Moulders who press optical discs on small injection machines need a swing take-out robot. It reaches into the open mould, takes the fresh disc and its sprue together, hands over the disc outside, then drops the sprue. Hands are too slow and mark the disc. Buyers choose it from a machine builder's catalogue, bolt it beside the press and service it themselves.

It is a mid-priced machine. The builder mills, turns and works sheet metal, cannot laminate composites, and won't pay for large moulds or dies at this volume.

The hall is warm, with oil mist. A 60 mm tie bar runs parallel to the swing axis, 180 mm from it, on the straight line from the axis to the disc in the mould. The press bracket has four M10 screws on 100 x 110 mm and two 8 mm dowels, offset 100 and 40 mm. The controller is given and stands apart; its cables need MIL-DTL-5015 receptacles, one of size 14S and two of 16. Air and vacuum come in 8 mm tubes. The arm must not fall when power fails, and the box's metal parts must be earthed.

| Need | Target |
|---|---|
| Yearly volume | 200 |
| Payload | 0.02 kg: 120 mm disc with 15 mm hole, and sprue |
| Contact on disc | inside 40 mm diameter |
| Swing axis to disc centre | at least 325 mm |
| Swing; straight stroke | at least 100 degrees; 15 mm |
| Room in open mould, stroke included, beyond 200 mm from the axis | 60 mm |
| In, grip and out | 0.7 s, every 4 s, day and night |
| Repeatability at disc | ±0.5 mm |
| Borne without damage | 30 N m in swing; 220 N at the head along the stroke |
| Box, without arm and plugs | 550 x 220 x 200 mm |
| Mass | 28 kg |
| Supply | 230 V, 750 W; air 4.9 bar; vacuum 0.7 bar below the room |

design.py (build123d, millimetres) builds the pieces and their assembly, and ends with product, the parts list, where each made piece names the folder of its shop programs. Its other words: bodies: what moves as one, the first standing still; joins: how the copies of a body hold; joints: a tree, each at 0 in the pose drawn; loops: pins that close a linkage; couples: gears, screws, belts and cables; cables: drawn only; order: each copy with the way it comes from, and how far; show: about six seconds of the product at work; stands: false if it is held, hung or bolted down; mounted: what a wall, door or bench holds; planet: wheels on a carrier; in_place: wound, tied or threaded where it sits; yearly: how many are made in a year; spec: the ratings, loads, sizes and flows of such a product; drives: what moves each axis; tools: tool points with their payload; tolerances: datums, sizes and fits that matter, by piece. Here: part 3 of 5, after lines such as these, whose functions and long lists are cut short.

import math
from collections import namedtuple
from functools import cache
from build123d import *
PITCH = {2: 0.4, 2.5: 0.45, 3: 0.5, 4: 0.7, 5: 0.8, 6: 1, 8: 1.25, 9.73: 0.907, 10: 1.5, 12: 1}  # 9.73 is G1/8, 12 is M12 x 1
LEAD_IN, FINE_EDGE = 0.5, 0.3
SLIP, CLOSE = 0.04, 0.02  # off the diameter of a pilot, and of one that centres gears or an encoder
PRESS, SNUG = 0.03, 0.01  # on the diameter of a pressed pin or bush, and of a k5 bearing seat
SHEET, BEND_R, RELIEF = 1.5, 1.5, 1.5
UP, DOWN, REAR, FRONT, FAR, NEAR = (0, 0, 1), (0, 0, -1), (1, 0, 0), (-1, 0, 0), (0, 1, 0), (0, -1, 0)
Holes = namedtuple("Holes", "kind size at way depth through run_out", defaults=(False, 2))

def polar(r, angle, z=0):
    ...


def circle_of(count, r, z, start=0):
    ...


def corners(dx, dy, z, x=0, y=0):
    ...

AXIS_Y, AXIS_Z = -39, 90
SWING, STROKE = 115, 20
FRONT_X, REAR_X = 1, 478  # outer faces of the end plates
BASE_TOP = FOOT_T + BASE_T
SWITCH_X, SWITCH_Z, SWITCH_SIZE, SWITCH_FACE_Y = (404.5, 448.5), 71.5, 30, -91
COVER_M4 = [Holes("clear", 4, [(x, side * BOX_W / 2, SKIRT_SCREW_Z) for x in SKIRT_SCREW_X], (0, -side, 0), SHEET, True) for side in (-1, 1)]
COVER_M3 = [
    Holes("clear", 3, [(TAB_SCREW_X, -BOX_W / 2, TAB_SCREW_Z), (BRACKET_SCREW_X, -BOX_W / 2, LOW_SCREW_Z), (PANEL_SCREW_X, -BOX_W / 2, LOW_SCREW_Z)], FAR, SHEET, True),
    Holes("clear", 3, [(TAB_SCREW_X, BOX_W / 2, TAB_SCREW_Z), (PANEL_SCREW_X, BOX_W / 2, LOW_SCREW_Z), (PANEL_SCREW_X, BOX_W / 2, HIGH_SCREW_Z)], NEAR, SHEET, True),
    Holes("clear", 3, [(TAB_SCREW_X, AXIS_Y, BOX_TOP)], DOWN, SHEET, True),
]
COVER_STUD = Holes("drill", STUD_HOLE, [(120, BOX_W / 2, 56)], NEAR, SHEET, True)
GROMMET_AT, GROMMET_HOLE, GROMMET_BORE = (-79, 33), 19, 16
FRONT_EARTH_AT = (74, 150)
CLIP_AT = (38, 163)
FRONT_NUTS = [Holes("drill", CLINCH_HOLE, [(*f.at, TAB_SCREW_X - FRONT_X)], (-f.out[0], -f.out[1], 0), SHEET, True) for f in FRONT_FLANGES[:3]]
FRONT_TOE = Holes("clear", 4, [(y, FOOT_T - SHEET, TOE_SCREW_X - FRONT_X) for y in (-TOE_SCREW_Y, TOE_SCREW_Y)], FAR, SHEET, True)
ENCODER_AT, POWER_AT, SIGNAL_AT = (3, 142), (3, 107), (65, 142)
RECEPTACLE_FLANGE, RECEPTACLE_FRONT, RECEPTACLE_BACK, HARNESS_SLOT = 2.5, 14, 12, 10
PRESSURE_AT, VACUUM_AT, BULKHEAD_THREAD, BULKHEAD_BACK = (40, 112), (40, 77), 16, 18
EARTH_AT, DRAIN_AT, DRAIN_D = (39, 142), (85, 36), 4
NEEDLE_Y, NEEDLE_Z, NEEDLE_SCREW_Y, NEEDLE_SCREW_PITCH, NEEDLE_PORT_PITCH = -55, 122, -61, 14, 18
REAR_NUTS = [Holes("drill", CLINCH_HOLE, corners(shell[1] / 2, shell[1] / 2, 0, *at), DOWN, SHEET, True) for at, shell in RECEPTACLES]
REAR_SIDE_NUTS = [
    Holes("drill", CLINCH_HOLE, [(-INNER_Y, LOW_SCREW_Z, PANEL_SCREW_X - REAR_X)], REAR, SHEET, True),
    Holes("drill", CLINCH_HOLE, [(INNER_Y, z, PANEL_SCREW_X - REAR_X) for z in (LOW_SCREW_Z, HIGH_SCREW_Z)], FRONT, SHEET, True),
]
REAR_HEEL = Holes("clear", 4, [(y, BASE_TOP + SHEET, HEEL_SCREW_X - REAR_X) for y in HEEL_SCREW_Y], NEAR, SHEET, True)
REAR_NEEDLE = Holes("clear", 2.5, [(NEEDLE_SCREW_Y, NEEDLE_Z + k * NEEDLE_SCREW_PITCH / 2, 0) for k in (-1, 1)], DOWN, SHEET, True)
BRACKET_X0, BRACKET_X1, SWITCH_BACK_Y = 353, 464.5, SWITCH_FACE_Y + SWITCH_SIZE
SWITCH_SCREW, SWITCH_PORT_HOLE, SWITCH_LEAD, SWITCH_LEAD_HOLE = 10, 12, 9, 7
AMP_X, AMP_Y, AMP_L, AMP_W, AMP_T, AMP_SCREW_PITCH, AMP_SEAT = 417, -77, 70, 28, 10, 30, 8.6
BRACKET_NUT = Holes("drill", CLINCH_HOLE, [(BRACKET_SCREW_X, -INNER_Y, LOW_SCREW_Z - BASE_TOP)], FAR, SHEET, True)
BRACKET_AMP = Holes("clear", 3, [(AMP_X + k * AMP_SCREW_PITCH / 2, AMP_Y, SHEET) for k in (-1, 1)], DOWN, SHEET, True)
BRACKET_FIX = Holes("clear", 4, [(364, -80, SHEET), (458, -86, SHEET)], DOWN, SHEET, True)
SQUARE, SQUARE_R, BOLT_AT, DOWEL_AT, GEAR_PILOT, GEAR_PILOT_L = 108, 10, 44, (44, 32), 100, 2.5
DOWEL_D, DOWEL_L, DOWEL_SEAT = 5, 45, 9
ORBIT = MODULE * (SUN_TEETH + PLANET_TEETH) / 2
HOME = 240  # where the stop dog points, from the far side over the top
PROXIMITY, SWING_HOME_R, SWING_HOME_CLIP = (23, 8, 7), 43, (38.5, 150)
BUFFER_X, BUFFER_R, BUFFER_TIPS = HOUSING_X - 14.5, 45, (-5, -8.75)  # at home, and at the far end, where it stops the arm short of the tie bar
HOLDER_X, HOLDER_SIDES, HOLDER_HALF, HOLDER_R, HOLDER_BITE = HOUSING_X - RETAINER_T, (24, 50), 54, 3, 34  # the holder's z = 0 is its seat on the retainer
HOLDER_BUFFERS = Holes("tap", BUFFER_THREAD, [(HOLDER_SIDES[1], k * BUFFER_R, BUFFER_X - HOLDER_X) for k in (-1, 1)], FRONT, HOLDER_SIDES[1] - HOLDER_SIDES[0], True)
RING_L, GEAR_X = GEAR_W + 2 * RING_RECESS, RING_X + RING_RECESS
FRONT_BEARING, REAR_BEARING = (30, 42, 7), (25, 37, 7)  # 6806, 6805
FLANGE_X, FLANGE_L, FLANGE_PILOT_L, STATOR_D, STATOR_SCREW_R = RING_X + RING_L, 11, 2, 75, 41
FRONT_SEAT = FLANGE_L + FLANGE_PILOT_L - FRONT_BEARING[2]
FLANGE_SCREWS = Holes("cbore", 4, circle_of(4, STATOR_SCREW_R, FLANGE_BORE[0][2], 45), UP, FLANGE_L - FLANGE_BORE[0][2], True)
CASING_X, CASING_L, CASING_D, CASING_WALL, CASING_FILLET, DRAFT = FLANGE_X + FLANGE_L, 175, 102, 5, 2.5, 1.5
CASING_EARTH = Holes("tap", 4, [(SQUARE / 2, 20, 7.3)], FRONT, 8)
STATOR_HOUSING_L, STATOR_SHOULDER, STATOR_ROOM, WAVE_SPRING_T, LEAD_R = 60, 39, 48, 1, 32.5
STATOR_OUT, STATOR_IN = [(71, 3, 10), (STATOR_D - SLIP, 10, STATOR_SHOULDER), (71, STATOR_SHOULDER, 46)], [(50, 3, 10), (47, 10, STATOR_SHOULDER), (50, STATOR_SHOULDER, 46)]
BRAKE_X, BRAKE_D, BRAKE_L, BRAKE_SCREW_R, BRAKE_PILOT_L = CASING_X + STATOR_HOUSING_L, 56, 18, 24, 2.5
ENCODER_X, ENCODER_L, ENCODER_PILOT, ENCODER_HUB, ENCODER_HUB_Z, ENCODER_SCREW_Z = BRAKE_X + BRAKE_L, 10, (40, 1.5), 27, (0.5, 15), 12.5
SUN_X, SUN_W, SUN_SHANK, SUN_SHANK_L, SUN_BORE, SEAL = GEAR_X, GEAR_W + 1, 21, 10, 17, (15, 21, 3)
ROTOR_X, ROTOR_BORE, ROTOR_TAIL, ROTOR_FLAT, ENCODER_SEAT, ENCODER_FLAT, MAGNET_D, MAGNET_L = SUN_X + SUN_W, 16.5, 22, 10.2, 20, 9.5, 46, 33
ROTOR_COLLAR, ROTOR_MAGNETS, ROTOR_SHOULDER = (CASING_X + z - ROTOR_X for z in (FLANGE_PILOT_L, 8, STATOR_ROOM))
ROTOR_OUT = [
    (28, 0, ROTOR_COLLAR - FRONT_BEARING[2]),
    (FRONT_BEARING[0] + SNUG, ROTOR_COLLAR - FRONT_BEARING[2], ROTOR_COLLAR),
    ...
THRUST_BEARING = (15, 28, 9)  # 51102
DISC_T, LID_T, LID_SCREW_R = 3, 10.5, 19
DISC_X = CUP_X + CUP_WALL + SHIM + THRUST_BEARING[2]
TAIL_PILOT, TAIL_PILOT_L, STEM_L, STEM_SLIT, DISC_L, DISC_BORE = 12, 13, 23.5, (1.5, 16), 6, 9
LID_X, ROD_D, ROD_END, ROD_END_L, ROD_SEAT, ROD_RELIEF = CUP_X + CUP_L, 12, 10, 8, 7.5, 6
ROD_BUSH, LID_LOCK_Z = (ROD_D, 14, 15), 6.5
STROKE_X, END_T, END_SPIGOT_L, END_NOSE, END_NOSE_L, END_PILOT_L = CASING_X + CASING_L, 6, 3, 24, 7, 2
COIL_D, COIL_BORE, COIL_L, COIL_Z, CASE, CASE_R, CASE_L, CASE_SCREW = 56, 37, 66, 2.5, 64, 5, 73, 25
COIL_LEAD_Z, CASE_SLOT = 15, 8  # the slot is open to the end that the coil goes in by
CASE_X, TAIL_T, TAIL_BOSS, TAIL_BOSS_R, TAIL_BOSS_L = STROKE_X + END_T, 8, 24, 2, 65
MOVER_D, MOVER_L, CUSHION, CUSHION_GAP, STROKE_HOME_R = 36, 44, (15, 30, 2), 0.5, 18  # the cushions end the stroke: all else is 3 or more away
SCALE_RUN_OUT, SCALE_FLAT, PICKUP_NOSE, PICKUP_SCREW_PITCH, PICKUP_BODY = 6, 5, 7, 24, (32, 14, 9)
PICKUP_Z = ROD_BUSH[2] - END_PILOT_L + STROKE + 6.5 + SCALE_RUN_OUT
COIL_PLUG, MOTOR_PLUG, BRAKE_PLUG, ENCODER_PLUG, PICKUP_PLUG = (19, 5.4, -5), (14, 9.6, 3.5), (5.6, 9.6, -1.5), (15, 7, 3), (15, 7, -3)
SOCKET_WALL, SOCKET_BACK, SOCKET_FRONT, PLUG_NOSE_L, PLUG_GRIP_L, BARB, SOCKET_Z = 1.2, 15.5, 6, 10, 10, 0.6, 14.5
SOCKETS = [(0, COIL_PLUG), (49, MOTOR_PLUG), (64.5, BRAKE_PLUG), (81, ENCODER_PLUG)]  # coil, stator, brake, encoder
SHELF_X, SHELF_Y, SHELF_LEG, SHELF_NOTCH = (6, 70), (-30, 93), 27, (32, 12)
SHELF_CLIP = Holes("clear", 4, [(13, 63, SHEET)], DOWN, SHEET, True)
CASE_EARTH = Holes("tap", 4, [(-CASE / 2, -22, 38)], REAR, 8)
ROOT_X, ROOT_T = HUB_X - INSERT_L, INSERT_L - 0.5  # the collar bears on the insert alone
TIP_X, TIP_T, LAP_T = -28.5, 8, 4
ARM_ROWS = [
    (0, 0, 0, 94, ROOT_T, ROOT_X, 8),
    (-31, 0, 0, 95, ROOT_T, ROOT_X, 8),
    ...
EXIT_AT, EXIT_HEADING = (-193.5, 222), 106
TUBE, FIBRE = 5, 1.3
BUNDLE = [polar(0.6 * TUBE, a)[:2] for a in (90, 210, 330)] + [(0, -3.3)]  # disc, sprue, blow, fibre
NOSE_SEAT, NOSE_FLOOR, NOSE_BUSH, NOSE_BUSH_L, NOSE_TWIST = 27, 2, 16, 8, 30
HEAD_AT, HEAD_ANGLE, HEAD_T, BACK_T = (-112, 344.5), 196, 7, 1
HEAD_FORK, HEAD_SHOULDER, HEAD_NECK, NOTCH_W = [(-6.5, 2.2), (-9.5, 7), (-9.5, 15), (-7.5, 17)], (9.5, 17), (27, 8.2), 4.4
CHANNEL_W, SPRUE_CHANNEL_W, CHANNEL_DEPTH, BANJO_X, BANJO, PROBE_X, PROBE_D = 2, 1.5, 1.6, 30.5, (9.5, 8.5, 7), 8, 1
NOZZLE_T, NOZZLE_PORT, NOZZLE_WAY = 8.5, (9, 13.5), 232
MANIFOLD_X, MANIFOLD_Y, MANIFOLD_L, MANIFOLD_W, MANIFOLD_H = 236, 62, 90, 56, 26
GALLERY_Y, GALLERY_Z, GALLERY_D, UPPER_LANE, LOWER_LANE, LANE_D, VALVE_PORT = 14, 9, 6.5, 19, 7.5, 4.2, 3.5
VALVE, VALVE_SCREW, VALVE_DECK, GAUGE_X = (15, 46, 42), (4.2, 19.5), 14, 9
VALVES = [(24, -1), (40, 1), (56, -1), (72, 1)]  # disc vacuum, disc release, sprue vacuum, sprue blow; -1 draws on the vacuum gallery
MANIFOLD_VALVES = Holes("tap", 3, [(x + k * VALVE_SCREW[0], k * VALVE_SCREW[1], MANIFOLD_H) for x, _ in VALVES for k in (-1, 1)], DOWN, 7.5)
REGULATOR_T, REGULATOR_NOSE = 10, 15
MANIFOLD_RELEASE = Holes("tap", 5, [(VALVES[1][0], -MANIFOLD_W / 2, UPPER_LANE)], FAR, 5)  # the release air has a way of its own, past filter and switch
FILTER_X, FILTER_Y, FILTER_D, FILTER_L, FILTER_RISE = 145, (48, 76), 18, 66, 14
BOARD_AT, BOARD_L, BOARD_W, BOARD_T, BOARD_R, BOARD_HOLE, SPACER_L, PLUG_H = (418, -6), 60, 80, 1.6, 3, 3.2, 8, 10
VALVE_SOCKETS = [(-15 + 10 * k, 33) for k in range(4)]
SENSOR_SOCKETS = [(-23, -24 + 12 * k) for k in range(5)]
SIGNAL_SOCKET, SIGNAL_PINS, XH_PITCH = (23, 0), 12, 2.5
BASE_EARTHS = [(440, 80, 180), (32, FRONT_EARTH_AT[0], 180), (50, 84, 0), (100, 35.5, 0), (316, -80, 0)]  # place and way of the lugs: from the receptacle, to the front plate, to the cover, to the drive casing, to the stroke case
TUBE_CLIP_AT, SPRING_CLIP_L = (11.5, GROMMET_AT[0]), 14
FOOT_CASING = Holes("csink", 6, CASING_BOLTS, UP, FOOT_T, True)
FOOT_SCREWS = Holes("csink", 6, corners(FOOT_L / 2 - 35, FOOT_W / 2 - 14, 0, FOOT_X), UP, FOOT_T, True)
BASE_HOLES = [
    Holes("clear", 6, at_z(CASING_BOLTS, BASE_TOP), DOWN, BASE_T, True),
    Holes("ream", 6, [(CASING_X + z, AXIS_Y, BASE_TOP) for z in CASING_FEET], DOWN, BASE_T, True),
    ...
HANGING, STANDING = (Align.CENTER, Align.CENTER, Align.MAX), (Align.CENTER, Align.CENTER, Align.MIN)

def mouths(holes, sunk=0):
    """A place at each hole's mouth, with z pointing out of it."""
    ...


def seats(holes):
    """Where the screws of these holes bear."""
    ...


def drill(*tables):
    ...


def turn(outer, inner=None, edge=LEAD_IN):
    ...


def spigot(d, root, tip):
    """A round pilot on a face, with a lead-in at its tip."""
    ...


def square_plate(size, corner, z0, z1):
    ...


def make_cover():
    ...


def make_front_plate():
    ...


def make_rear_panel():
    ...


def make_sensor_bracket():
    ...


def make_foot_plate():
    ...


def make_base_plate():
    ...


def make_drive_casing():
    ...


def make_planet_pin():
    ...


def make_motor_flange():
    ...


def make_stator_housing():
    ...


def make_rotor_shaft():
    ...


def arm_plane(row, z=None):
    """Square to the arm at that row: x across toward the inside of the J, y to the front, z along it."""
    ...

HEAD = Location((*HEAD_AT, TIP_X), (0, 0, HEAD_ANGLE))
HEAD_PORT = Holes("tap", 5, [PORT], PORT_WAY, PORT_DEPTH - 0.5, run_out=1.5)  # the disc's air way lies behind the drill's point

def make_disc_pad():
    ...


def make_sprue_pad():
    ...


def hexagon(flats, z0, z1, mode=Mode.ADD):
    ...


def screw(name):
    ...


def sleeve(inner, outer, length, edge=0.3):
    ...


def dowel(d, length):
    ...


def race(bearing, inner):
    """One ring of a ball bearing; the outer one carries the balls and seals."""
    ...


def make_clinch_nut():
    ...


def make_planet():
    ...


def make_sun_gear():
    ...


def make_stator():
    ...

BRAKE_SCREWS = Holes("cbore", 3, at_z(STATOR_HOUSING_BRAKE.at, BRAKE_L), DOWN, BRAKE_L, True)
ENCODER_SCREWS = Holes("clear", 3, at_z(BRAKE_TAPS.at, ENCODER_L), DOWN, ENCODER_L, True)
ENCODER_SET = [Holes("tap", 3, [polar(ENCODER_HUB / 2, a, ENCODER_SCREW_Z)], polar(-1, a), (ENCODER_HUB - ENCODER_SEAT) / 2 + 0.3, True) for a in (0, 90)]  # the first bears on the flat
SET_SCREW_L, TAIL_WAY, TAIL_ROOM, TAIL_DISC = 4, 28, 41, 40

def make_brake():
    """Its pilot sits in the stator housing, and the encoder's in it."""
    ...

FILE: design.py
def make_brake_disc():
    with BuildPart() as disc:
        turn([(ENCODER_HUB, 0.5, 3.2), (TAIL_DISC, 3.2, 5.8), (ENCODER_HUB, 5.8, BRAKE_L - 0.5)], edge=FINE_EDGE)
        with BuildSketch():
            Circle(ROTOR_TAIL / 2)
            with Locations((ROTOR_FLAT + CLOSE, 0)):
                Rectangle(ROTOR_TAIL, ROTOR_TAIL, align=(Align.MIN, Align.CENTER), mode=Mode.SUBTRACT)
        extrude(amount=BRAKE_L, mode=Mode.SUBTRACT)
    return disc.part


def make_encoder():
    nose = FINE_EDGE - ENCODER_PILOT[1]
    with BuildPart() as case:
        turn([(ENCODER_PILOT[0] - CLOSE, nose, 0), (BRAKE_D, 0, ENCODER_L)], [(TAIL_WAY, nose, 3), (TAIL_ROOM, 3, 7), (TAIL_WAY, 7, ENCODER_L)], FINE_EDGE)
        drill(ENCODER_SCREWS)
    return case.part


def make_encoder_disc():
    with BuildPart() as disc:
        turn([(ENCODER_HUB, ENCODER_HUB_Z[0], 4), (TAIL_DISC, 4, 6), (ENCODER_HUB, 6, ENCODER_HUB_Z[1])], [(ENCODER_SEAT, *ENCODER_HUB_Z)], FINE_EDGE)
        drill(*ENCODER_SET)
    return disc.part


ROD_X, TAIL_X, LOCK_FLAT = LID_X + LID_T - ROD_SEAT, CASE_X + CASE_L, 4.2
MOVER_X = TAIL_X - END_PILOT_L - CUSHION[2] - CUSHION_GAP - MOVER_L
ROD_L = TAIL_X + TAIL_T + TAIL_BOSS_L - ROD_X
ROD_TAP = Holes("tap", 5, [(0, 0, ROD_RELIEF)], UP, 14)


def make_magnet_rod():
    start = MOVER_X - ROD_X
    with BuildPart() as rod:
        turn([(ROD_END - 0.03, 0, ROD_END_L), (ROD_D - 0.04, ROD_END_L, start), (MOVER_D, start, start + MOVER_L), (ROD_D - 0.04, start + MOVER_L, ROD_L)])
        with Locations((LOCK_FLAT + 2, 0, LID_X + LID_LOCK_Z - ROD_X)):
            Box(4, ROD_END, 5.6, mode=Mode.SUBTRACT)
        with Locations((0, SCALE_FLAT, TAIL_X + PICKUP_Z - SCALE_RUN_OUT - ROD_X)):  # the scale's face
            Box(ROD_D, ROD_D, STROKE + 2 * SCALE_RUN_OUT, align=(Align.CENTER, Align.MIN, Align.MIN), mode=Mode.SUBTRACT)
        drill(Holes("clear", 5, [(0, 0, 0)], UP, ROD_RELIEF), ROD_TAP)
    return rod.part


def plug_nose(nose, mouth, play=0, mode=Mode.ADD):
    """A plug's nose with its key and the barb of its latch, or with some play the room for them."""
    (w, h, key), tip = nose, mouth - PLUG_NOSE_L
    with Locations((0, 0, mouth)):
        Box(w + 2 * play, h + 2 * play, PLUG_NOSE_L, align=HANGING, mode=mode)
    with Locations((key, -h / 2, mouth)):
        Box(1.2 + 2 * play, 2 * BARB + 2 * play, PLUG_NOSE_L, align=HANGING, mode=mode)
    with BuildSketch(Plane.YZ, mode=Mode.PRIVATE) as barb:
        Polygon((h / 2, tip + 4 - play), (h / 2 + BARB + play, tip + 6 - play), (h / 2 + BARB + play, tip + 7 + play), (h / 2, tip + 7 + play), align=None)
    extrude(barb.sketch, 1.5 + play, both=True, mode=mode)


@cache
def make_socket(nose):
    """It snaps into a sheet whose far face is z = 0."""
    w, h = (size + 2 * SOCKET_WALL for size in nose[:2])
    with BuildPart() as socket:
        with Locations((0, 0, -SOCKET_BACK)):
            Box(w, h, SOCKET_BACK + SOCKET_FRONT, align=STANDING)
        with Locations((0, 0, -SHEET)):
            Box(w + 3, h + 3, SHEET, align=HANGING)
        with BuildSketch(Plane.XZ):
            Polygon((-w / 2 - BARB, 0), (w / 2 + BARB, 0), (w / 2, 3), (-w / 2, 3), align=None)
        extrude(amount=h / 4, both=True)
        plug_nose(nose, SOCKET_FRONT, 0.1, Mode.SUBTRACT)
    return socket.part


@cache
def make_lead_plug(nose):
    with BuildPart() as plug:
        Box(*[size + 2 * SOCKET_WALL for size in nose[:2]], PLUG_GRIP_L, align=STANDING)
        chamfer(plug.edges().group_by(Axis.Z)[-1], 1)
        plug_nose(nose, 0)
    return plug.part


def make_pickup():
    with BuildPart() as pickup:
        Box(*PICKUP_BODY, align=STANDING)
        fillet(pickup.edges().filter_by(Axis.Z), 3)
        Box(*[size + 2 * SOCKET_WALL for size in PICKUP_PLUG[:2]], PICKUP_BODY[2] + SOCKET_FRONT, align=STANDING)
        plug_nose(PICKUP_PLUG, PICKUP_BODY[2] + SOCKET_FRONT, 0.1, Mode.SUBTRACT)
        spigot(PICKUP_NOSE, 0, ROD_D / 2 + LEAD_IN - TAIL_BOSS / 2)
        drill(Holes("clear", 3, [(k * PICKUP_SCREW_PITCH / 2, 0, PICKUP_BODY[2]) for k in (-1, 1)], DOWN, PICKUP_BODY[2]))
    return pickup.part


def make_breather():
    with BuildPart() as breather:
        turn([(5, -4, 0), (7, 0, 8)], edge=FINE_EDGE)
        hexagon(8, 0, 3)
        drill(Holes("drill", 2.5, [(0, 0, -4)], UP, 7))
    return breather.part


PROXIMITY_SEAT = 3.5


def make_proximity():
    with BuildPart() as switch:
        Box(*PROXIMITY, align=STANDING)
        chamfer(switch.edges().group_by(Axis.Z)[-1], 0.5)
        drill(Holes("clear", 3, [(0, 0, PROXIMITY[2])], DOWN, PROXIMITY[2]), Holes("drill", 6, [(0, 0, PROXIMITY[2])], DOWN, PROXIMITY[2] - PROXIMITY_SEAT))
    return switch.part


SWITCH_TAPS = Holes("tap", 3, [(k * SWITCH_SCREW, k * SWITCH_SCREW, 0) for k in (-1, 1)], UP, 6)
DISPLAY, DISPLAY_Y, SWITCH_PORT_L = (22, 10.5, 0.8), 5.5, 12


def make_vacuum_switch():
    with BuildPart() as switch:
        Box(SWITCH_SIZE, SWITCH_SIZE, SWITCH_SIZE, align=STANDING)
        chamfer(switch.edges().group_by(Axis.Z)[-1], 0.8)
        with Locations((0, DISPLAY_Y, SWITCH_SIZE)):
            Box(*DISPLAY, align=HANGING, mode=Mode.SUBTRACT)
        with BuildSketch(Plane.XY.offset(SWITCH_SIZE)):
            with Locations((-8.5, -6.5), (0, -9), (8.5, -6.5)):
                SlotOverall(5.5, 3.2)
        extrude(amount=1)
        spigot(9, 0, -SWITCH_PORT_L)
        drill(SWITCH_TAPS, Holes("drill", 4, [(0, 0, -SWITCH_PORT_L)], UP, 9))
    return switch.part


def make_display():
    with BuildPart() as display:
        Box(*DISPLAY, align=HANGING)
    return display.part


def make_amplifier():
    with BuildPart() as amplifier:
        Box(AMP_L, AMP_W, AMP_T, align=STANDING)
        chamfer(amplifier.edges().filter_by(Axis.Z).group_by(Axis.Y)[0], 3)
        with Locations((-6, -AMP_W / 2, AMP_T / 2)):
            Box(30, 1, 6, mode=Mode.SUBTRACT)
        with Locations((16, -AMP_W / 2, AMP_T / 2), (26, -AMP_W / 2, AMP_T / 2)):
            Box(6, 1.6, 5)
        holes = [(x - AMP_X, 0, AMP_T) for x, _, _ in BRACKET_AMP.at]
        drill(Holes("clear", 3, holes, DOWN, AMP_T), Holes("drill", 6.5, holes, DOWN, AMP_T - AMP_SEAT))
    return amplifier.part


def make_receptacle(shell, pins):
    flange, pitch, across, barrel = shell
    with BuildPart() as receptacle:
        square_plate(flange, 3.5, 0, RECEPTACLE_FLANGE)
        turn([(barrel, -RECEPTACLE_BACK, 0), (across - 2, 0, 4.5), (across, 4.5, RECEPTACLE_FRONT)])
        drill(Holes("drill", across - 4, [(0, 0, RECEPTACLE_FRONT)], DOWN, 9), Holes("clear", 3, corners(pitch / 2, pitch / 2, 0), UP, RECEPTACLE_FLANGE))
        with Locations((0, across / 2 - 2, RECEPTACLE_FRONT - 1)):
            Box(2, 2, 8, align=HANGING)  # key
        for count, r in pins:
            with Locations(*circle_of(count, r, RECEPTACLE_FRONT - 9)):
                Cylinder(0.7, 7, align=STANDING)
    return receptacle.part


BULKHEAD_L = 11.5


def make_bulkhead():
    with BuildPart() as bulkhead:
        hexagon(19, 0, 4)
        turn([(BULKHEAD_THREAD - 2, -BULKHEAD_BACK, -10), (BULKHEAD_THREAD, -10, 7), (BULKHEAD_THREAD - 1.5, 7, 8.5), (BULKHEAD_THREAD, 8.5, BULKHEAD_L)])
        Cylinder(4, 3 * BULKHEAD_BACK, mode=Mode.SUBTRACT)
    return bulkhead.part


def make_bulkhead_nut():
    with BuildPart() as nut:
        hexagon(19, 0, 4)
        Cylinder(BULKHEAD_THREAD / 2, 10, mode=Mode.SUBTRACT)
    return nut.part


NEEDLE_BODY, NEEDLE_STUB = (20, 30, 14), 8
NEEDLE_TAPS = Holes("tap", 2.5, [(y - NEEDLE_Y, z - NEEDLE_Z, 0) for y, z, _ in REAR_NEEDLE.at], DOWN, 6)


def make_needle_valve():
    with BuildPart() as valve:
        Box(*NEEDLE_BODY, align=HANGING)
        fillet(valve.edges().filter_by(Axis.X), 2)
        with Locations(Plane((-NEEDLE_BODY[0] / 2, 0, -NEEDLE_BODY[2] / 2), z_dir=FRONT)):
            Cylinder(6, 1, align=STANDING)
            Cylinder(4.5, 21, align=STANDING)
            with Locations(*circle_of(24, 4.6, 7)):  # knurl
                Cylinder(0.35, 14, align=STANDING, mode=Mode.SUBTRACT)
        with BuildSketch(Plane((-NEEDLE_BODY[0] / 2 - 1, 0, -NEEDLE_BODY[2] / 2), z_dir=FRONT)):  # lock nut
            RegularPolygon(5.5, 6, major_radius=False)
        extrude(amount=3)
        drill(Holes("drill", 4.5, [(-NEEDLE_BODY[0] / 2 - 21, 0, -NEEDLE_BODY[2] / 2)], REAR, 3), NEEDLE_TAPS)
        ports = [(0, k * NEEDLE_PORT_PITCH / 2, -NEEDLE_BODY[2] - NEEDLE_STUB) for k in (-1, 1)]
        with Locations(*ports):
            Cylinder(5.5, NEEDLE_STUB, align=STANDING)
        drill(Holes("drill", TUBE, ports, UP, NEEDLE_STUB))
    return valve.part


def make_valve():
    with BuildPart() as valve:
        Box(VALVE[0], VALVE[1], VALVE_DECK, align=STANDING)
        Box(VALVE[0], 30, VALVE[2], align=STANDING)
        chamfer(valve.edges().group_by(Axis.Z)[-1], 1.5)
        drill(Holes("clear", 3, [(k * VALVE_SCREW[0], k * VALVE_SCREW[1], 0) for k in (-1, 1)], UP, VALVE_DECK), Holes("drill", VALVE_PORT, [(0, 0, 0), (0, GALLERY_Y, 0)], UP, 6))
    return valve.part


FITTINGS = {4: (5, 4, 8, 14), TUBE: (5, 4, 10, 15), 8: (9.73, 6.5, 13, 20)}  # by tube: thread, its length, body, length


def make_fitting(tube):
    thread, shank, body, length = FITTINGS[tube]
    with BuildPart() as fitting:
        turn([(thread, -shank, 0), (body - 1, 0, length - 2), (tube + 1.5, length - 2, length - 1), (body - 1, length - 1, length)], edge=0.3)
        hexagon(body - 0.9, 0, 5)
        drill(Holes("drill", tube, [(0, 0, length)], DOWN, length - 4), Holes("drill", thread / 2, [(0, 0, -shank)], UP, shank + 5))
    return fitting.part


def make_regulator():
    """It lies between the manifold and a valve, in the valve's supply."""
    with BuildPart() as regulator:
        with Locations((0, -REGULATOR_NOSE / 2, 0)):
            Box(VALVE[0], VALVE[1] + REGULATOR_NOSE, REGULATOR_T, align=STANDING)
        with Locations((0, -(VALVE[1] + REGULATOR_NOSE) / 2, REGULATOR_T)):  # its setting screw and lock nut
            Cylinder(5.5, 4, align=STANDING)
            Cylinder(4, 12, align=STANDING)
        drill(Holes("clear", 3, [(k * VALVE_SCREW[0], k * VALVE_SCREW[1], 0) for k in (-1, 1)], UP, REGULATOR_T), Holes("drill", VALVE_PORT, [(0, 0, 0), (0, GALLERY_Y, 0)], UP, REGULATOR_T))
    return regulator.part


ELBOW_RISE, ELBOW_L, TEE_L, TEE_BRANCH, PUSH_IN, FITTING_D = 9, 16, 22, (9, 16), 11, FITTINGS[TUBE][2]


def make_elbow():
    with BuildPart() as elbow:
        turn([(5, -4, 0), (FITTING_D - 2, 0, ELBOW_RISE + 4)], edge=FINE_EDGE)
        hexagon(FITTING_D - 0.9, 0, 3)
        with Locations(Plane((-3, 0, ELBOW_RISE), z_dir=REAR)):
            Cylinder(FITTING_D / 2, ELBOW_L + 3, align=STANDING)
        drill(Holes("drill", TUBE, [(ELBOW_L, 0, ELBOW_RISE)], FRONT, PUSH_IN), Holes("drill", 2.5, [(ELBOW_L, 0, ELBOW_RISE)], FRONT, ELBOW_L + 1), Holes("drill", 2.5, [(0, 0, -4)], UP, ELBOW_RISE + 4))
    return elbow.part


def make_tee():
    """Its stem plugs into a push-in port."""
    with BuildPart() as tee:
        turn([(FITTING_D, -TEE_L, 0), (TUBE, 0, PUSH_IN)], edge=FINE_EDGE)
        with Locations(Plane((0, 0, -TEE_BRANCH[0]), z_dir=FAR)):
            Cylinder(FITTING_D / 2 - 0.3, TEE_BRANCH[1], align=STANDING)
        branch, end = [(0, TEE_BRANCH[1], -TEE_BRANCH[0])], [(0, 0, -TEE_L)]
        drill(Holes("drill", TUBE, end, UP, PUSH_IN - 1), Holes("drill", 3, end, UP, TEE_L + PUSH_IN), Holes("drill", TUBE, branch, NEAR, PUSH_IN), Holes("drill", 2.5, branch, NEAR, TEE_BRANCH[1]))
    return tee.part


def make_filter():
    half = FILTER_L / 2
    with BuildPart() as part:
        turn([(12, -half, 10 - half), (FILTER_D, 10 - half, half - 10), (12, half - 10, half)], edge=1)
        drill(Holes("drill", TUBE, [(0, 0, half)], DOWN, 12), Holes("drill", TUBE, [(0, 0, -half)], UP, 12))
    return part.part


SPRING_CLIP_SEAT = 2


def make_spring_clip(d, rise):
    with BuildPart() as clip:
        Box(SPRING_CLIP_L, d + 3, rise + 3.5, align=STANDING)
        with Locations((0, 0, rise)):
            Cylinder(d / 2, 2 * SPRING_CLIP_L, rotation=(0, 90, 0), mode=Mode.SUBTRACT)
        drill(Holes("clear", 4, [(0, 0, 0)], UP, rise), Holes("drill", 8.5, [(0, 0, SPRING_CLIP_SEAT)], UP, rise))
    return clip.part


def make_spacer():
    with BuildPart() as spacer:
        hexagon(5.5, 0, SPACER_L)
        spigot(3, 0, -6)
        drill(Holes("tap", 3, [(0, 0, SPACER_L)], DOWN, 5.5))
    return spacer.part


def make_plug(pins):
    """A JST XH header with its keyed plug in it."""
    length = XH_PITCH * (pins - 1) + 4.9
    with BuildPart() as plug:
        Box(length, 5.8, 7, align=STANDING)
        Box(length - 1.6, 4.1, PLUG_H, align=STANDING)
        with Locations(*[(k * (length / 2 - 2), 2.4, 7) for k in (-1, 1)]):
            Box(0.8, 1, 2, align=STANDING)
    return plug.part


LUG_T, LUG_REACH, TOOTHED_WASHER = 0.8, 15, (4.3, 8, 0.5)


def make_lug():
    with BuildPart() as lug:
        Cylinder(4, LUG_T, align=STANDING)
        Box(9, 4, LUG_T, align=(Align.MIN, Align.CENTER, Align.MIN))
        with Locations((LUG_REACH - 3.5, 0, 2)):
            Cylinder(2, 7, rotation=(0, 90, 0))
        Cylinder(2.15, 4, mode=Mode.SUBTRACT)
    return lug.part


CLIP_T, CLIP_REACH, CLIP_RISE = 1.5, 9, 3.5


def make_clip():
    with BuildPart() as clip:
        Cylinder(5, CLIP_T, align=STANDING)
        with Locations((0, -CLIP_REACH / 2, 0)):
            Box(10, CLIP_REACH, CLIP_T, align=STANDING)
        with Locations((0, -CLIP_REACH, CLIP_RISE)):
            Cylinder(CLIP_RISE - 0.1, 10, rotation=(0, 90, 0))
            Cylinder(1.7, 10, rotation=(0, 90, 0), mode=Mode.SUBTRACT)
    return clip.part


def make_grommet():
    with BuildPart() as grommet:
        turn([(GROMMET_HOLE + 4, -1.5, 0), (GROMMET_HOLE, 0, SHEET), (GROMMET_HOLE + 4, SHEET, SHEET + 1.5)], [(GROMMET_BORE, -1.5, SHEET + 1.5)], 0.4)
    return grommet.part


TIE_BORE, TIE_HEAD = 11.4, (3.5, 4.5, 4)


def make_tie(inside=TIE_BORE):
    with BuildPart() as tie:
        Cylinder(inside / 2 + 1, 2.5)
        with Locations((inside / 2 + 2, 0)):
            Box(*TIE_HEAD)
        Cylinder(inside / 2, 5, mode=Mode.SUBTRACT)
    return tie.part


BANJO_TUBE_Z, BANJO_BARB, BANJO_BORE = -TUBE / 2, 5, 1.8  # the tube is pushed over a barb
BANJO_TAP = Holes("tap", 4, [(0, 0, 0)], DOWN, 4.5)


def make_banjo():
    with BuildPart() as banjo:
        Box(*BANJO, align=HANGING)
        chamfer(banjo.edges().group_by(Axis.Z)[0], 0.4)
        with BuildSketch(Plane((-BANJO[0] / 2, 0, -3.5), z_dir=FRONT)):
            RegularPolygon(3.2, 6)
        extrude(amount=4)
        with Locations(Plane((BANJO[0] / 2, 0, BANJO_TUBE_Z), z_dir=REAR)):
            Cylinder(1.5, BANJO_BARB, align=STANDING)
            with Locations((0, 0, BANJO_BARB)):
                Cone(1.9, 1.5, BANJO_BARB / 2, align=HANGING)
        knee, low = BANJO[0] / 2 - 1.5, -5
        drill(BANJO_TAP, Holes("drill", BANJO_BORE, [(knee, 0, BANJO_TUBE_Z)], REAR, 2 * BANJO_BARB), Holes("drill", BANJO_BORE, [(knee, 0, low)], FRONT, knee))
        drill(Holes("drill", 2, [(knee, 0, BANJO_TUBE_Z + 1)], DOWN, BANJO_TUBE_Z - low + 2))
    return banjo.part


def make_banjo_bolt():
    with BuildPart() as bolt:
        add(screw("ISO7380 M4x12"))
        drill(Holes("drill", 1.8, [(0, 0, -12)], UP, 10.8), Holes("drill", 1.4, [(-3, 0, -BACK_T - 1)], REAR, 6))
    return bolt.part


NIPPLE_L = 11.5


def make_nipple():
    with BuildPart() as nipple:
        turn([(5, -3.5, 0), (6, 0, 3.5), (7.8, 3.5, NIPPLE_L)], edge=0.3)
        hexagon(7, 0, 3)
        with Locations(*circle_of(20, 4, 4.5)):
            Cylinder(0.3, NIPPLE_L - 5.5, align=STANDING, mode=Mode.SUBTRACT)
        drill(Holes("drill", TUBE, [(0, 0, NIPPLE_L)], DOWN, 6), Holes("drill", 2.5, [(0, 0, -3.5)], UP, NIPPLE_L))
    return nipple.part


PROBE_L = HEAD_T + BACK_T + 1


def make_probe():
    with BuildPart() as probe:
        with Locations((0, 0, -PROBE_D)):
            Cylinder(PROBE_D / 2 + 0.2, PROBE_L + PROBE_D, align=STANDING)
        with Locations((0, 0, -PROBE_D / 2)):
            Cylinder(PROBE_D / 2 - 0.02, PROBE_X - NOTCH_W / 2, rotation=(0, -90, 0), align=STANDING)
    return probe.part


# ---------------------------------------------------------------- places
def across(x, y=0, z=0):
    """The place of a piece whose z runs along the box."""
    return Plane((x, y, z), x_dir=FAR, z_dir=REAR).location


def axial(x, angle=0):
    return across(x, AXIS_Y, AXIS_Z) * Rot(0, 0, angle)


def screws(place, *tables):
    return [place * seat for holes in tables for seat in seats(holes)]


def behind(place, *tables):
    """The far mouths of these holes through a sheet."""
    return [place * mouth * FLIP for holes in tables for mouth in mouths(holes, SHEET)]


def spot(place, *point):
    return tuple((place * Pos(*point)).position)


def way_of(place, *way):
    return tuple(Vector(spot(place, *way)) - place.position)


FLIP, HERE = Rot(180, 0, 0), Location()
FRONT_PLATE, REAR_PANEL, BRACKET = across(FRONT_X), across(REAR_X), Pos(0, 0, BASE_TOP)
MANIFOLD, BOARD = Pos(MANIFOLD_X, MANIFOLD_Y, BASE_TOP), Pos(*BOARD_AT, BASE_TOP + SPACER_L)
ARM = axial(0)
HEAD_PLATE = ARM * HEAD
PLANETS = [axial(GEAR_X, HOME + a) * Pos(ORBIT, 0) for a in (0, 120, 240)]
SWITCHES = [Plane((x, SWITCH_BACK_Y, SWITCH_Z), x_dir=REAR, z_dir=NEAR).location for x in SWITCH_X]
VALVE_SEATS = [MANIFOLD * Pos(x, 0, MANIFOLD_H) * Rot(0, 0, 90 - 90 * side) for x, side in VALVES]
VALVE_PLACES = [p * Pos(0, 0, REGULATOR_T * (k == 1)) for k, p in enumerate(VALVE_SEATS)]

ELBOW = MANIFOLD * Plane(MANIFOLD_RELEASE.at[0], x_dir=FRONT, z_dir=NEAR).location
TEE = across(FILTER_X - FILTER_L / 2, FILTER_Y[0], BASE_TOP + FILTER_RISE)
SWING_HOME, SWING_CLIP = (axial(HOLDER_X, angle) * Pos(r, 0) * Rot(0, 0, -90) * FLIP for r, angle in ((SWING_HOME_R, HOME), SWING_HOME_CLIP))
BUFFERS = [axial(BUFFER_X) * Plane((tip, y, 0), x_dir=FAR, z_dir=REAR).location for tip, (_, y, _) in zip(BUFFER_TIPS, HOLDER_BUFFERS.at)]
CLAMP_COLLAR = axial(DISC_X - STEM_L)
STROKE_HOME = axial(STROKE_X - END_SPIGOT_L) * Pos(0, STROKE_HOME_R) * FLIP
SCALE_CAP = axial(TAIL_X + TAIL_T + TAIL_BOSS_L)
PICKUP, SHELF = Pos(TAIL_X + PICKUP_Z, AXIS_Y, AXIS_Z + TAIL_BOSS / 2), Pos(CASE_X, AXIS_Y, AXIS_Z + CASE / 2)
SOCKET_PLACES = [SHELF * across(SHELF_X[1], y, SOCKET_Z) for y, _ in SOCKETS]
LEAD_PLUGS = [p * Pos(0, 0, SOCKET_FRONT) for p in (*SOCKET_PLACES, PICKUP * Pos(0, 0, PICKUP_BODY[2]))]
LEAD_GRIP = SHELF * Pos(SHELF_CLIP.at[0])
NEEDLE = REAR_PANEL * Pos(NEEDLE_Y, NEEDLE_Z, -SHEET)
SHEET_EARTHS = [REAR_PANEL * Pos(*EARTH_AT, -SHEET) * Rot(0, 0, -118) * FLIP, FRONT_PLATE * Pos(*FRONT_EARTH_AT, SHEET) * Rot(0, 0, -90), Plane(Vector(COVER_STUD.at[0]) + Vector(NEAR) * SHEET, x_dir=REAR, z_dir=NEAR).location]
DRIVE_EARTHS = [axial(x) * Plane(h.at[0], x_dir=NEAR, z_dir=out).location for x, h, out in ((CASING_X, CASING_EARTH, REAR), (CASE_X, CASE_EARTH, FRONT))]
EARTHS = SHEET_EARTHS + [Location((x, y, BASE_TOP), (0, 0, way)) for x, y, way in BASE_EARTHS] + DRIVE_EARTHS
LUGS = [p * Pos(0, 0, TOOTHED_WASHER[2]) for p in EARTHS]
VALVE_PLUGS = [BOARD * Pos(*p, BOARD_T) for p in VALVE_SOCKETS]
SENSOR_PLUGS = [BOARD * Pos(*p, BOARD_T) * Rot(0, 0, 90) for p in SENSOR_SOCKETS]
SIGNAL_PLUG = BOARD * Pos(*SIGNAL_SOCKET, BOARD_T) * Rot(0, 0, 90)
TUBE_GRIP = across(TUBE_CLIP_AT[0] + SPRING_CLIP_L / 2 + 3, *GROMMET_AT)  # a tie behind the clip takes the loop's pull
NOSE = ARM * Pos(0, 0, ROOT_X - NOSE_SEAT) * Rot(0, 0, NOSE_TWIST)
NIPPLE, NOZZLE = HEAD_PLATE * mouths(HEAD_PORT)[0], HEAD_PLATE * Pos(0, 0, HEAD_T + BACK_T)

# ---------------------------------------------------------------- tubes and leads
BEND = 3.8  # in diameters
# The free loop, from the grommet to the cap's nose; its first points carry the ties
LOOP = [(-12, -79.5, 31), (-37, -80, 25), (-62, -78, 19), (-75, -75.5, 18), (-98, -67, 22), (-117, -58, 37), (-125, -50, 59), (-121, -45, 79), (-107, -41, 92), (-88, -39, 94)]
LOOP_FIXED, TIES = 7, (1, 2, 3)
LANES = [(-5.2, 0), (0, 0), (5.2, 0), (2.6, 2)]  # the bundle in the arm: across it, and toward its front
NOSE_TURN = (14.5, 13, 14.5, 11.5)  # how far behind the bush's seat each turns off
EXIT_RUN = [(3, -24.7), (20, -29.3)]  # out through the teardrop: along the arm, and x


def laid(d, *points, body="frame", bend=BEND):
    """A run through corners, each rounded to a fair bend."""
    points = [Vector(p) for p in points]
    ways = [(b - a).normalized() for a, b in zip(points, points[1:])]
    run = [(points[0], ways[0])]
    for corner, a, b in zip(points[1:], ways, ways[1:]):
        reach = bend * d * math.tan(math.radians(a.get_angle(b)) / 2)
        run += [(corner - a * reach, a), (corner + b * reach, b)]
    run.append((points[-1], ways[-1]))
    return [[body, tuple(p), tuple(w)] for k, (p, w) in enumerate(run) if k == 0 or (p - run[k - 1][0]).length > 0.5]


def draped(body, points, first=None, last=None):
    """A run that hangs free through its points."""
    points = [Vector(p) for p in points]
    steps = [(b - a).normalized() for a, b in zip(points, points[1:])]
    ways = [Vector(first or steps[0]), *[a + b for a, b in zip(steps, steps[1:])], Vector(last or steps[-1])]
    return [[body, tuple(p), tuple(w.normalized())] for p, w in zip(points, ways)]


def loop_planes():
    return [Plane(p, x_dir=Vector(FAR) - Vector(w) * w[1], z_dir=w).location for _, p, w in draped("frame", LOOP, last=(1, 0, -0.15))]


def to_head(k, d, inside, outside, last):
    """From inside the box through grommet, loop, cap and arm to the head."""
    dy, dz = BUNDLE[k]
    grommet = (GROMMET_AT[0] + dy, GROMMET_AT[1] + dz)
    run = laid(d, *inside, (30, *grommet), (TUBE_GRIP.position.X, *grommet), (FRONT_X - 2, *grommet))
    run += [["frame" if n < LOOP_FIXED else "arm", spot(p, dy, -dz, 0), way_of(p, 0, 0, 1)] for n, p in enumerate(loop_planes())]
    (lane, ahead), out = LANES[k], ARM * Plane((*EXIT_AT, 0), x_dir=polar(1, 90 - EXIT_HEADING), z_dir=polar(1, 180 - EXIT_HEADING)).location
    held = [spot(NOSE, dy, -dz, z) for z in (-NOSE_BUSH_L, NOSE_TURN[k])]  # straight through the bush, then round the shaft's screw
    run += laid(d, *held, spot(ARM, -28, 1.5 * lane, ROOT_X - 8.5 - ahead), body="arm", bend=3.1 * TUBE / d)
    way = [run[-1][1], spot(ARM, -64, lane, ROOT_X + 3 - ahead), *[spot(ARM * arm_plane(row).location, lane, ahead, 0) for row in ARM_ROWS[3:-3]]]
    way += [(x - ahead, *spot(out, lane, 0, along)[1:]) for along, x in EXIT_RUN]
    return run[:-1] + draped("arm", way + outside, run[-1][2], last)


def to_plug(d, plug, rise, *points):
    top = spot(plug, 0, 0, PLUG_H)
    return laid(d, *points, (top[0], top[1], rise), top)


def to_socket(d, socket, lane, *points):
    """From the swing motor through the clip on the plug bracket, where it lies so far off the middle."""
    held = [spot(LEAD_GRIP, x, lane[0], SOCKET_Z - SHEET + lane[1]) for x in (-30, SPRING_CLIP_L / 2)]
    return laid(d, *points, *held) + [["frame", socket, REAR]]


def cable(d, finish, through):
    return {"d": d, "finish": finish, "through": through}


PANEL_X, PORT_X, NEEDLE_X = REAR_X - RECEPTACLE_BACK, REAR_X - BULKHEAD_BACK, REAR_X - SHEET - NEEDLE_BODY[2] - NEEDLE_STUB
MANIFOLD_END, GALLERY, UPPER, LOWER = MANIFOLD_X + MANIFOLD_L, BASE_TOP + GALLERY_Z, BASE_TOP + UPPER_LANE, BASE_TOP + LOWER_LANE
FILTER_Z, FILTER_IN, FILTER_OUT = BASE_TOP + FILTER_RISE, FILTER_X + FILTER_L / 2, FILTER_X - FILTER_L / 2
BLOW_IN, BLOW_OUT = NEEDLE_Z - NEEDLE_PORT_PITCH / 2, NEEDLE_Z + NEEDLE_PORT_PITCH / 2
TIP_TUBE = TIP_X + BANJO_TUBE_Z
BLACK, BLUE, GREY, ORANGE, GREEN, GREEN_YELLOW = "black plastic", "#3a78c8 plastic", "grey rubber", "orange rubber", "green rubber", "#8ab82e plastic"


def air_lines():
    supply, outlet, tap = MANIFOLD_END + FITTINGS[8][3], MANIFOLD_X - FITTINGS[TUBE][3], MANIFOLD_END + FITTINGS[4][3]
    port = [spot(s, 0, 0, -SWITCH_PORT_L) for s in SWITCHES]
    gauge = spot(MANIFOLD, GAUGE_X, 0, MANIFOLD_H + FITTINGS[4][3])
    elbow, tee = spot(ELBOW, ELBOW_L, 0, ELBOW_RISE), spot(TEE, 0, TEE_BRANCH[1], -TEE_BRANCH[0])
    banjo, nozzle = HEAD_PLATE * Pos(BANJO_X + BANJO[0] / 2, 0, BANJO_TUBE_Z), NOZZLE * Pos(*NOZZLE_PORT, NOZZLE_T / 2)
    return [
        cable(8, BLUE, laid(8, (PORT_X, *PRESSURE_AT), (428, *PRESSURE_AT), (378, MANIFOLD_Y + GALLERY_Y, GALLERY), (supply, MANIFOLD_Y + GALLERY_Y, GALLERY))),
        cable(8, BLUE, laid(8, (PORT_X, *VACUUM_AT), (432, *VACUUM_AT), (372, MANIFOLD_Y - GALLERY_Y, GALLERY), (supply, MANIFOLD_Y - GALLERY_Y, GALLERY))),
        *[cable(TUBE, BLACK, laid(TUBE, (outlet, MANIFOLD_Y, z), (outlet - 10, MANIFOLD_Y, z), (FILTER_IN + 10, y, FILTER_Z), (FILTER_IN, y, FILTER_Z))) for z, y in zip((UPPER, LOWER), FILTER_Y)],
        cable(TUBE, BLACK, laid(TUBE, (MANIFOLD_END + FITTINGS[TUBE][3], MANIFOLD_Y, UPPER), (366, MANIFOLD_Y, UPPER), (384, 44, 109), (402, NEEDLE_Y, 107), (435, NEEDLE_Y, BLOW_IN), (NEEDLE_X, NEEDLE_Y, BLOW_IN))),
        cable(TUBE, BLACK, laid(TUBE, elbow, (215, *elbow[1:]), (170, 46, 72), (*tee[:2], 72), tee)),
        cable(4, BLACK, laid(4, gauge, (*gauge[:2], 116), (port[0][0] - 10, 20, 100), (port[0][0], -20, SWITCH_Z), port[0])),
        cable(4, BLACK, laid(4, (tap, MANIFOLD_Y, LOWER), (412, MANIFOLD_Y, LOWER), (port[1][0], 50, 52), (port[1][0], -10, SWITCH_Z), port[1])),
        cable(TUBE, BLACK, to_head(0, TUBE, [spot(TEE, 0, 0, -TEE_L), (70, FILTER_Y[0], FILTER_Z), (70, -10, 30), (70, -79, 33)],
              [(-32.8, -228, 346), (-33, -225, 370), (TIP_TUBE - 0.5, -220.5, 396), (TIP_TUBE, -210, 413), spot(banjo, 13, 0, 0), spot(banjo, 0, 0, 0)], way_of(banjo, -1, 0, 0))),
        cable(TUBE, BLACK, to_head(1, TUBE, [(FILTER_OUT, FILTER_Y[1], FILTER_Z), (62, FILTER_Y[1], FILTER_Z), (62, -10, 28), (58, -83, 28.5)],
              [(-33.8, -220, 343.5), (-35, -204, 360), (-32, -185, 378), (-27, -171, 393.5), spot(NIPPLE, 0, 0, NIPPLE_L)], way_of(NIPPLE, 0, 0, -1))),
        cable(TUBE, BLACK, to_head(2, TUBE, [(NEEDLE_X, NEEDLE_Y, BLOW_OUT), (440, NEEDLE_Y, BLOW_OUT), (398, NEEDLE_Y, 120), (388, 4, 121), (352, 4, 26), (305, 26, 26), (88, 26, 26), (84, -74, 23), (52, -75, 23)],
              [(-34, -214.5, 341.5), (-34, -199.5, 356.5), (-27, -181, 375), (-20, -167.5, 394), spot(nozzle, 0, 0, 0)], way_of(nozzle, *polar(1, NOZZLE_WAY)))),
        cable(FIBRE, BLACK, to_head(3, FIBRE, [(AMP_X - AMP_L / 2, AMP_Y + 6, 26), (345, AMP_Y + 6, 26), (345, 19, 22), (96, 19, 22), (96, -79, 22), (40, -79, 22)],
              [(-37, -216, 342.5), (-37, -199, 355), (-27, -178, 372), (-16, -165, 394), spot(HEAD_PLATE, PROBE_X + 3, 9, PROBE_L + 12), spot(HEAD_PLATE, PROBE_X, 0, PROBE_L)], FRONT)),
    ]


def leads():
    side = lambda x, dz: (x, AXIS_Y + math.sqrt((BRAKE_D / 2) ** 2 - dz**2), AXIS_Z + dz)
    brake, encoder = side(BRAKE_X + BRAKE_L / 2 + 3, -10), side(BRAKE_X + BRAKE_L + ENCODER_L / 2, 10)
    stator, coil = (CASING_X + STATOR_OUT[-1][2], AXIS_Y + LEAD_R, AXIS_Z), (CASE_X + COIL_LEAD_Z, AXIS_Y, AXIS_Z + COIL_D / 2)
    socket, plug = [spot(p, 0, 0, -SOCKET_BACK) for p in SOCKET_PLACES], [spot(p, 0, 0, PLUG_GRIP_L) for p in LEAD_PLUGS]
    clip, dog_clip = spot(FRONT_PLATE, CLIP_AT[0], CLIP_AT[1] - CLIP_REACH, SHEET + CLIP_RISE), [spot(SWING_CLIP, x, -CLIP_REACH, CLIP_RISE) for x in (-22, 22)]
    swing_home, stroke_home = (spot(p, PROXIMITY[0] / 2, 0, PROXIMITY[2] / 2) for p in (SWING_HOME, STROKE_HOME))
    power, signal = (lambda dy, dz, at=at: (PANEL_X, at[0] + dy, at[1] + dz) for at in (POWER_AT, ENCODER_AT))
    before = lambda p, by: (p[0] - by, *p[1:])
    switch = [spot(s, SWITCH_LEAD, -SWITCH_LEAD, 0) for s in SWITCHES]
    valve = [spot(v, 0, 0, VALVE[2]) for v in VALVE_PLACES]
    lug = lambda k, out=0: spot(LUGS[k], LUG_REACH + out, 0, 2)
    gather = ENCODER_X + 48
    return [
        cable(6, ORANGE, to_socket(6, socket[1], (-2.5, 0), stator, (BRAKE_X + 24, *stator[1:]), (BRAKE_X + 28, 28, 92), (gather + 4, 24, 110))),
        cable(6, ORANGE, [["frame", coil, UP], ["frame", (coil[0] + socket[0][2] - coil[2], *socket[0][1:]), REAR], ["frame", socket[0], REAR]]),
        cable(3, BLACK, to_socket(3, socket[2], (0.5, -3.7), brake, (brake[0], 22, brake[2]), (gather, 22, 88))),
        cable(5, GREEN, to_socket(5, socket[3], (3, 0.5), encoder, (encoder[0], 34, encoder[2] + 6), (gather, 34, 122))),
        cable(6, ORANGE, laid(6, plug[1], before(plug[1], -14), before(power(0, 5), 16), power(0, 5))),
        cable(6, ORANGE, laid(6, plug[0], before(plug[0], -12), before(power(-6, 1), 16), power(-6, 1))),
        cable(3, BLACK, laid(3, plug[2], before(plug[2], -10), before(power(6, 1), 20), power(6, 1))),
        cable(5, GREEN, laid(5, plug[3], before(plug[3], -14), before(signal(4, 0), 16), signal(4, 0))),
        cable(4, GREEN, laid(4, plug[4], (*plug[4][:2], 150), before(signal(-4, 0), 26), signal(-4, 0))),
        cable(7, GREY, to_plug(7, SIGNAL_PLUG, 88, (PANEL_X, *SIGNAL_AT), (436, *SIGNAL_AT))),
        *[cable(3, BLACK, to_plug(3, p, z, v, (*v[:2], z))) for v, p, z in zip(valve[::-1], VALVE_PLUGS, (99, 102.5, 114, 118))],
        *[cable(3, BLACK, to_plug(3, p, 60, s, (s[0], -47, s[2]))) for s, p in zip(switch, SENSOR_PLUGS)],
        cable(3, BLACK, to_plug(3, SENSOR_PLUGS[2], 56, (AMP_X + AMP_L / 2, AMP_Y, 27), (469, AMP_Y, 27), (469, -48, 40), (440, -30, 54))),
        cable(3, BLACK, to_plug(3, SENSOR_PLUGS[3], 66, stroke_home, (stroke_home[0], -10, stroke_home[2]), (270, 2, 100), (270, 22, 76), (372, 22, 72))),
        cable(3, BLACK, to_plug(3, SENSOR_PLUGS[4], 76, swing_home, spot(SWING_HOME, 30, 0, PROXIMITY[2] / 2), *dog_clip, (dog_clip[0][0], -50, clip[2]), (clip[0], clip[1] - 25, clip[2]), (clip[0], clip[1] + 18, clip[2]), (60, 80, 128), (335, 80, 128), (345, 76, 84), (370, 30, 78))),
        cable(2.5, GREEN_YELLOW, laid(2.5, power(4, -5), before(power(4, -5), 16), (456, 18, 100), lug(0, 14), lug(0))),
        cable(2.5, GREEN_YELLOW, laid(2.5, power(0, -8), before(power(0, -8), 14), (440, 20, 70), (405, 84, 44), lug(3, 16), lug(3))),
        cable(2.5, GREEN_YELLOW, laid(2.5, lug(1), (*lug(1)[:2], lug(4)[2]), lug(4))),
        cable(2.5, GREEN_YELLOW, laid(2.5, lug(8), (*lug(8)[:2], 60), (lug(8)[0], lug(6)[1], 42), (lug(8)[0], *lug(6)[1:]), lug(6))),
        cable(2.5, GREEN_YELLOW, laid(2.5, lug(9), (*lug(9)[:2], 45), (lug(9)[0], *lug(7)[1:]), lug(7))),
        cable(2.5, GREEN_YELLOW, laid(2.5, lug(2), lug(2, 55), (190, 91, 105), (100, 90, 105), (100, *lug(5)[1:]), lug(5))),  # long enough to lift the cover off
    ]


# ---------------------------------------------------------------- the list of pieces
SCREWS = {
    "Casing screw": "ISO10642 M6x30", "Foot screw": "ISO10642 M6x20", "Bracket screw": "ISO4762 M4x8", "Amplifier screw": "ISO7045 M3x16", "Switch screw": "ISO4762 M3x6",
    "Stator screw": "ISO4762 M4x12", "Brake screw": "ISO4762 M3x20", "Retainer screw": "ISO10642 M5x16", "Spline screw": "ISO4762 M4x16", "Gear bolt": "ISO4762 M6x55",
    "Swing home screw": "ISO4762 M3x8", "Stroke home screw": "ISO4762 M3x8", "Rod screw": "ISO4762 M5x20", "Lid screw": "ISO4762 M4x16", "Rod lock screw": "ISO4026 M5x16",
    "Case screw": "ISO10642 M4x20", "Tail screw": "ISO7380 M4x16", "Pickup screw": "ISO4762 M3x14", "Scale cap screw": "ISO4762 M3x14", "Stroke bolt": "ISO4762 M6x16", "Valve screw": "ISO4762 M3x20",
    "Manifold screw": "ISO4762 M4x35", "Spring clip screw": "ISO7380 M4x8", "Board screw": "ISO7045 M3x6", "Receptacle screw": "ISO7045 M3x6", "Needle screw": "ISO7045 M2.5x6",
    "Earth screw": "ISO7045 M4x8", "Base earth screw": "ISO7045 M4x8", "Drive earth screw": "ISO7045 M4x8", "Heel screw": "ISO4762 M4x8", "Toe screw": "ISO7380 M4x8",
    "Root screw": "ISO4762 M5x16", "Shaft screw": "ISO4762 M8x25", "Head screw": "ISO7380 M4x14", "Nozzle screw": "ISO4762 M2x16", "Cap screw": "ISO7045 M3x8",
    "Skirt screw": "ISO7380 M4x8", "Cover screw": "ISO7380 M3x6", "Encoder screw": "ISO4762 M3x16", "Encoder set screw": "ISO4026 M3x4", "Holder screw": "ISO4762 M5x25",
    "Clamp screw": "ISO4762 M4x14", "Regulator screw": "ISO4762 M3x30", "Plug bracket screw": "ISO4762 M4x8",
}
BRIGHT = ("Head screw", "Nozzle screw", "Cap screw", "Skirt screw", "Cover screw", "Needle screw", "Earth screw", "Toe screw")
SCREW_FINISH = {**{name: {"finish": "zinc steel"} for name in BRIGHT}, "Receptacle screw": {"finish": "brass"}}
CREAM, CARBON, BLACK_ANODISED = "#efe9cb paint", "#33322e paint", "#1c1c1c anodised aluminium"


def made(folder, material, finish, **more):
    return {"folder": folder, "material": material, "finish": finish, **more}


def bought(name, finish, material, grams, **more):
    return {"bought": name, "finish": finish, "material": material, "grams": grams, **more}


def thread(male, d, z0, z1, pitch=None):
    return {"male": male, "d": d, "pitch": pitch or PITCH[d], "from": [0, 0, z0], "to": [0, 0, z1]}


def threads(*tables):
    return [{"male": False, "d": h.size, "pitch": PITCH[h.size], "from": list(p), "to": list(Vector(p) + Vector(h.way) * h.depth)} for h in tables for p in h.at]


def copies(name, count, first=1):
    return [f"{name}-{k}" for k in range(first, first + count)]


def put(names, way, travel):
    return {"put": [names] if isinstance(names, str) else names, "from": list(way), "travel": travel}


def earthed(k, way):
    return [put(f"{name}-{k}", way, 12) for name in ("Toothed washer", "Earth lug", "Earth nut")]


def group(name, *steps):
    return {"group": name, "steps": [{"put": [steps[0]] if isinstance(steps[0], str) else steps[0]}, *steps[1:]]}


if __name__ == "__main__":
    fix = lambda name: screw(SCREWS[name])
    thrust_ring = lambda turning: sleeve(THRUST_BEARING[0] + (not turning), THRUST_BEARING[1], THRUST_BEARING[2] / 2 - 0.01)
    rod_bush = sleeve(ROD_BUSH[0] + 0.02, ROD_BUSH[1] + PRESS, ROD_BUSH[2])
    planet, pin, pad, sprue_pad, valve, switch = make_planet(), make_planet_pin(), make_disc_pad(), make_sprue_pad(), make_valve(), make_vacuum_switch()
    half, valve_screws = THRUST_BEARING[2] / 2, screws(Pos(0, 0, VALVE_DECK) * MANIFOLD, MANIFOLD_VALVES)
    assembly = Compound(children=[
        HERE * make_base_plate(),  # Base plate-1
        HERE * make_foot_plate(),  # Foot plate-1
        HERE * make_cover(),  # Cover-1
        FRONT_PLATE * make_front_plate(),  # Front plate-1
        REAR_PANEL * make_rear_panel(),  # Rear panel-1
        BRACKET * make_sensor_bracket(),  # Sensor bracket-1
        *[p * make_clinch_nut() for p in behind(FRONT_PLATE, *FRONT_NUTS) + behind(BRACKET, BRACKET_NUT) + behind(REAR_PANEL, *REAR_SIDE_NUTS, *REAR_NUTS)],  # Clinch nut
        *[p * fix("Casing screw") for p in screws(HERE, FOOT_CASING)],  # Casing screw
        *[p * fix("Foot screw") for p in screws(HERE, FOOT_SCREWS)],  # Foot screw
        *[p * fix("Skirt screw") for p in screws(HERE, *COVER_M4)],  # Skirt screw
        *[p * fix("Cover screw") for p in screws(HERE, *COVER_M3)],  # Cover screw
        *[p * fix("Toe screw") for p in screws(FRONT_PLATE, FRONT_TOE)],  # Toe screw
        *[p * fix("Heel screw") for p in screws(REAR_PANEL, REAR_HEEL)],  # Heel screw
        *[p * fix("Bracket screw") for p in screws(BRACKET, BRACKET_FIX)],  # Bracket screw
        # swing drive
        axial(CASING_X) * make_drive_casing(),  # Drive casing-1
        *[Pos(x, y, z - 8) * dowel(6, 16) for x, y, z in BASE_HOLES[1].at],  # Casing dowel
        axial(CASING_X + DOWEL_SEAT - DOWEL_L) * Pos(*DOWEL_AT) * dowel(DOWEL_D, DOWEL_L),  # Gear dowel-1
        axial(CASING_X) * make_stator_housing(),  # Stator housing-1
        axial(CASING_X) * make_stator(),  # Swing stator-1
        axial(FLANGE_X) * make_motor_flange(),  # Motor flange-1
        *[p * fix("Stator screw") for p in screws(axial(FLANGE_X), FLANGE_SCREWS)],  # Stator screw
        axial(ROTOR_X, HOME) * make_rotor_shaft(),  # Rotor shaft-1
        axial(SUN_X, HOME) * make_sun_gear(),  # Sun gear-1
        axial(ROTOR_X + SUN_SHANK_L + 0.5) * sleeve(SEAL[0], SEAL[1] + PRESS, SEAL[2]),  # Shaft seal-1
        axial(ROTOR_X + ROTOR_MAGNETS) * sleeve(ROTOR_OUT[3][0] + SLIP, MAGNET_D, MAGNET_L),  # Swing magnets-1
        axial(FLANGE_X + FRONT_SEAT) * race(FRONT_BEARING, True),  # Front bearing inner-1
        axial(FLANGE_X + FRONT_SEAT) * race(FRONT_BEARING, False),  # Front bearing outer-1
        axial(CASING_X + STATOR_ROOM) * race(REAR_BEARING, True),  # Rear bearing inner-1
        axial(CASING_X + STATOR_ROOM) * race(REAR_BEARING, False),  # Rear bearing outer-1
        axial(CASING_X + STATOR_ROOM + REAR_BEARING[2]) * sleeve(31, 36.5, WAVE_SPRING_T, 0.1),  # Wave spring-1
        axial(BRAKE_X) * make_brake(),  # Brake-1
        axial(BRAKE_X, HOME) * make_brake_disc(),  # Brake disc-1
        *[p * fix("Brake screw") for p in screws(axial(BRAKE_X), BRAKE_SCREWS)],  # Brake screw
        axial(ENCODER_X) * make_encoder(),  # Encoder-1
        axial(ENCODER_X, HOME) * make_encoder_disc(),  # Encoder disc-1
        *[p * fix("Encoder screw") for p in screws(axial(ENCODER_X), ENCODER_SCREWS)],  # Encoder screw
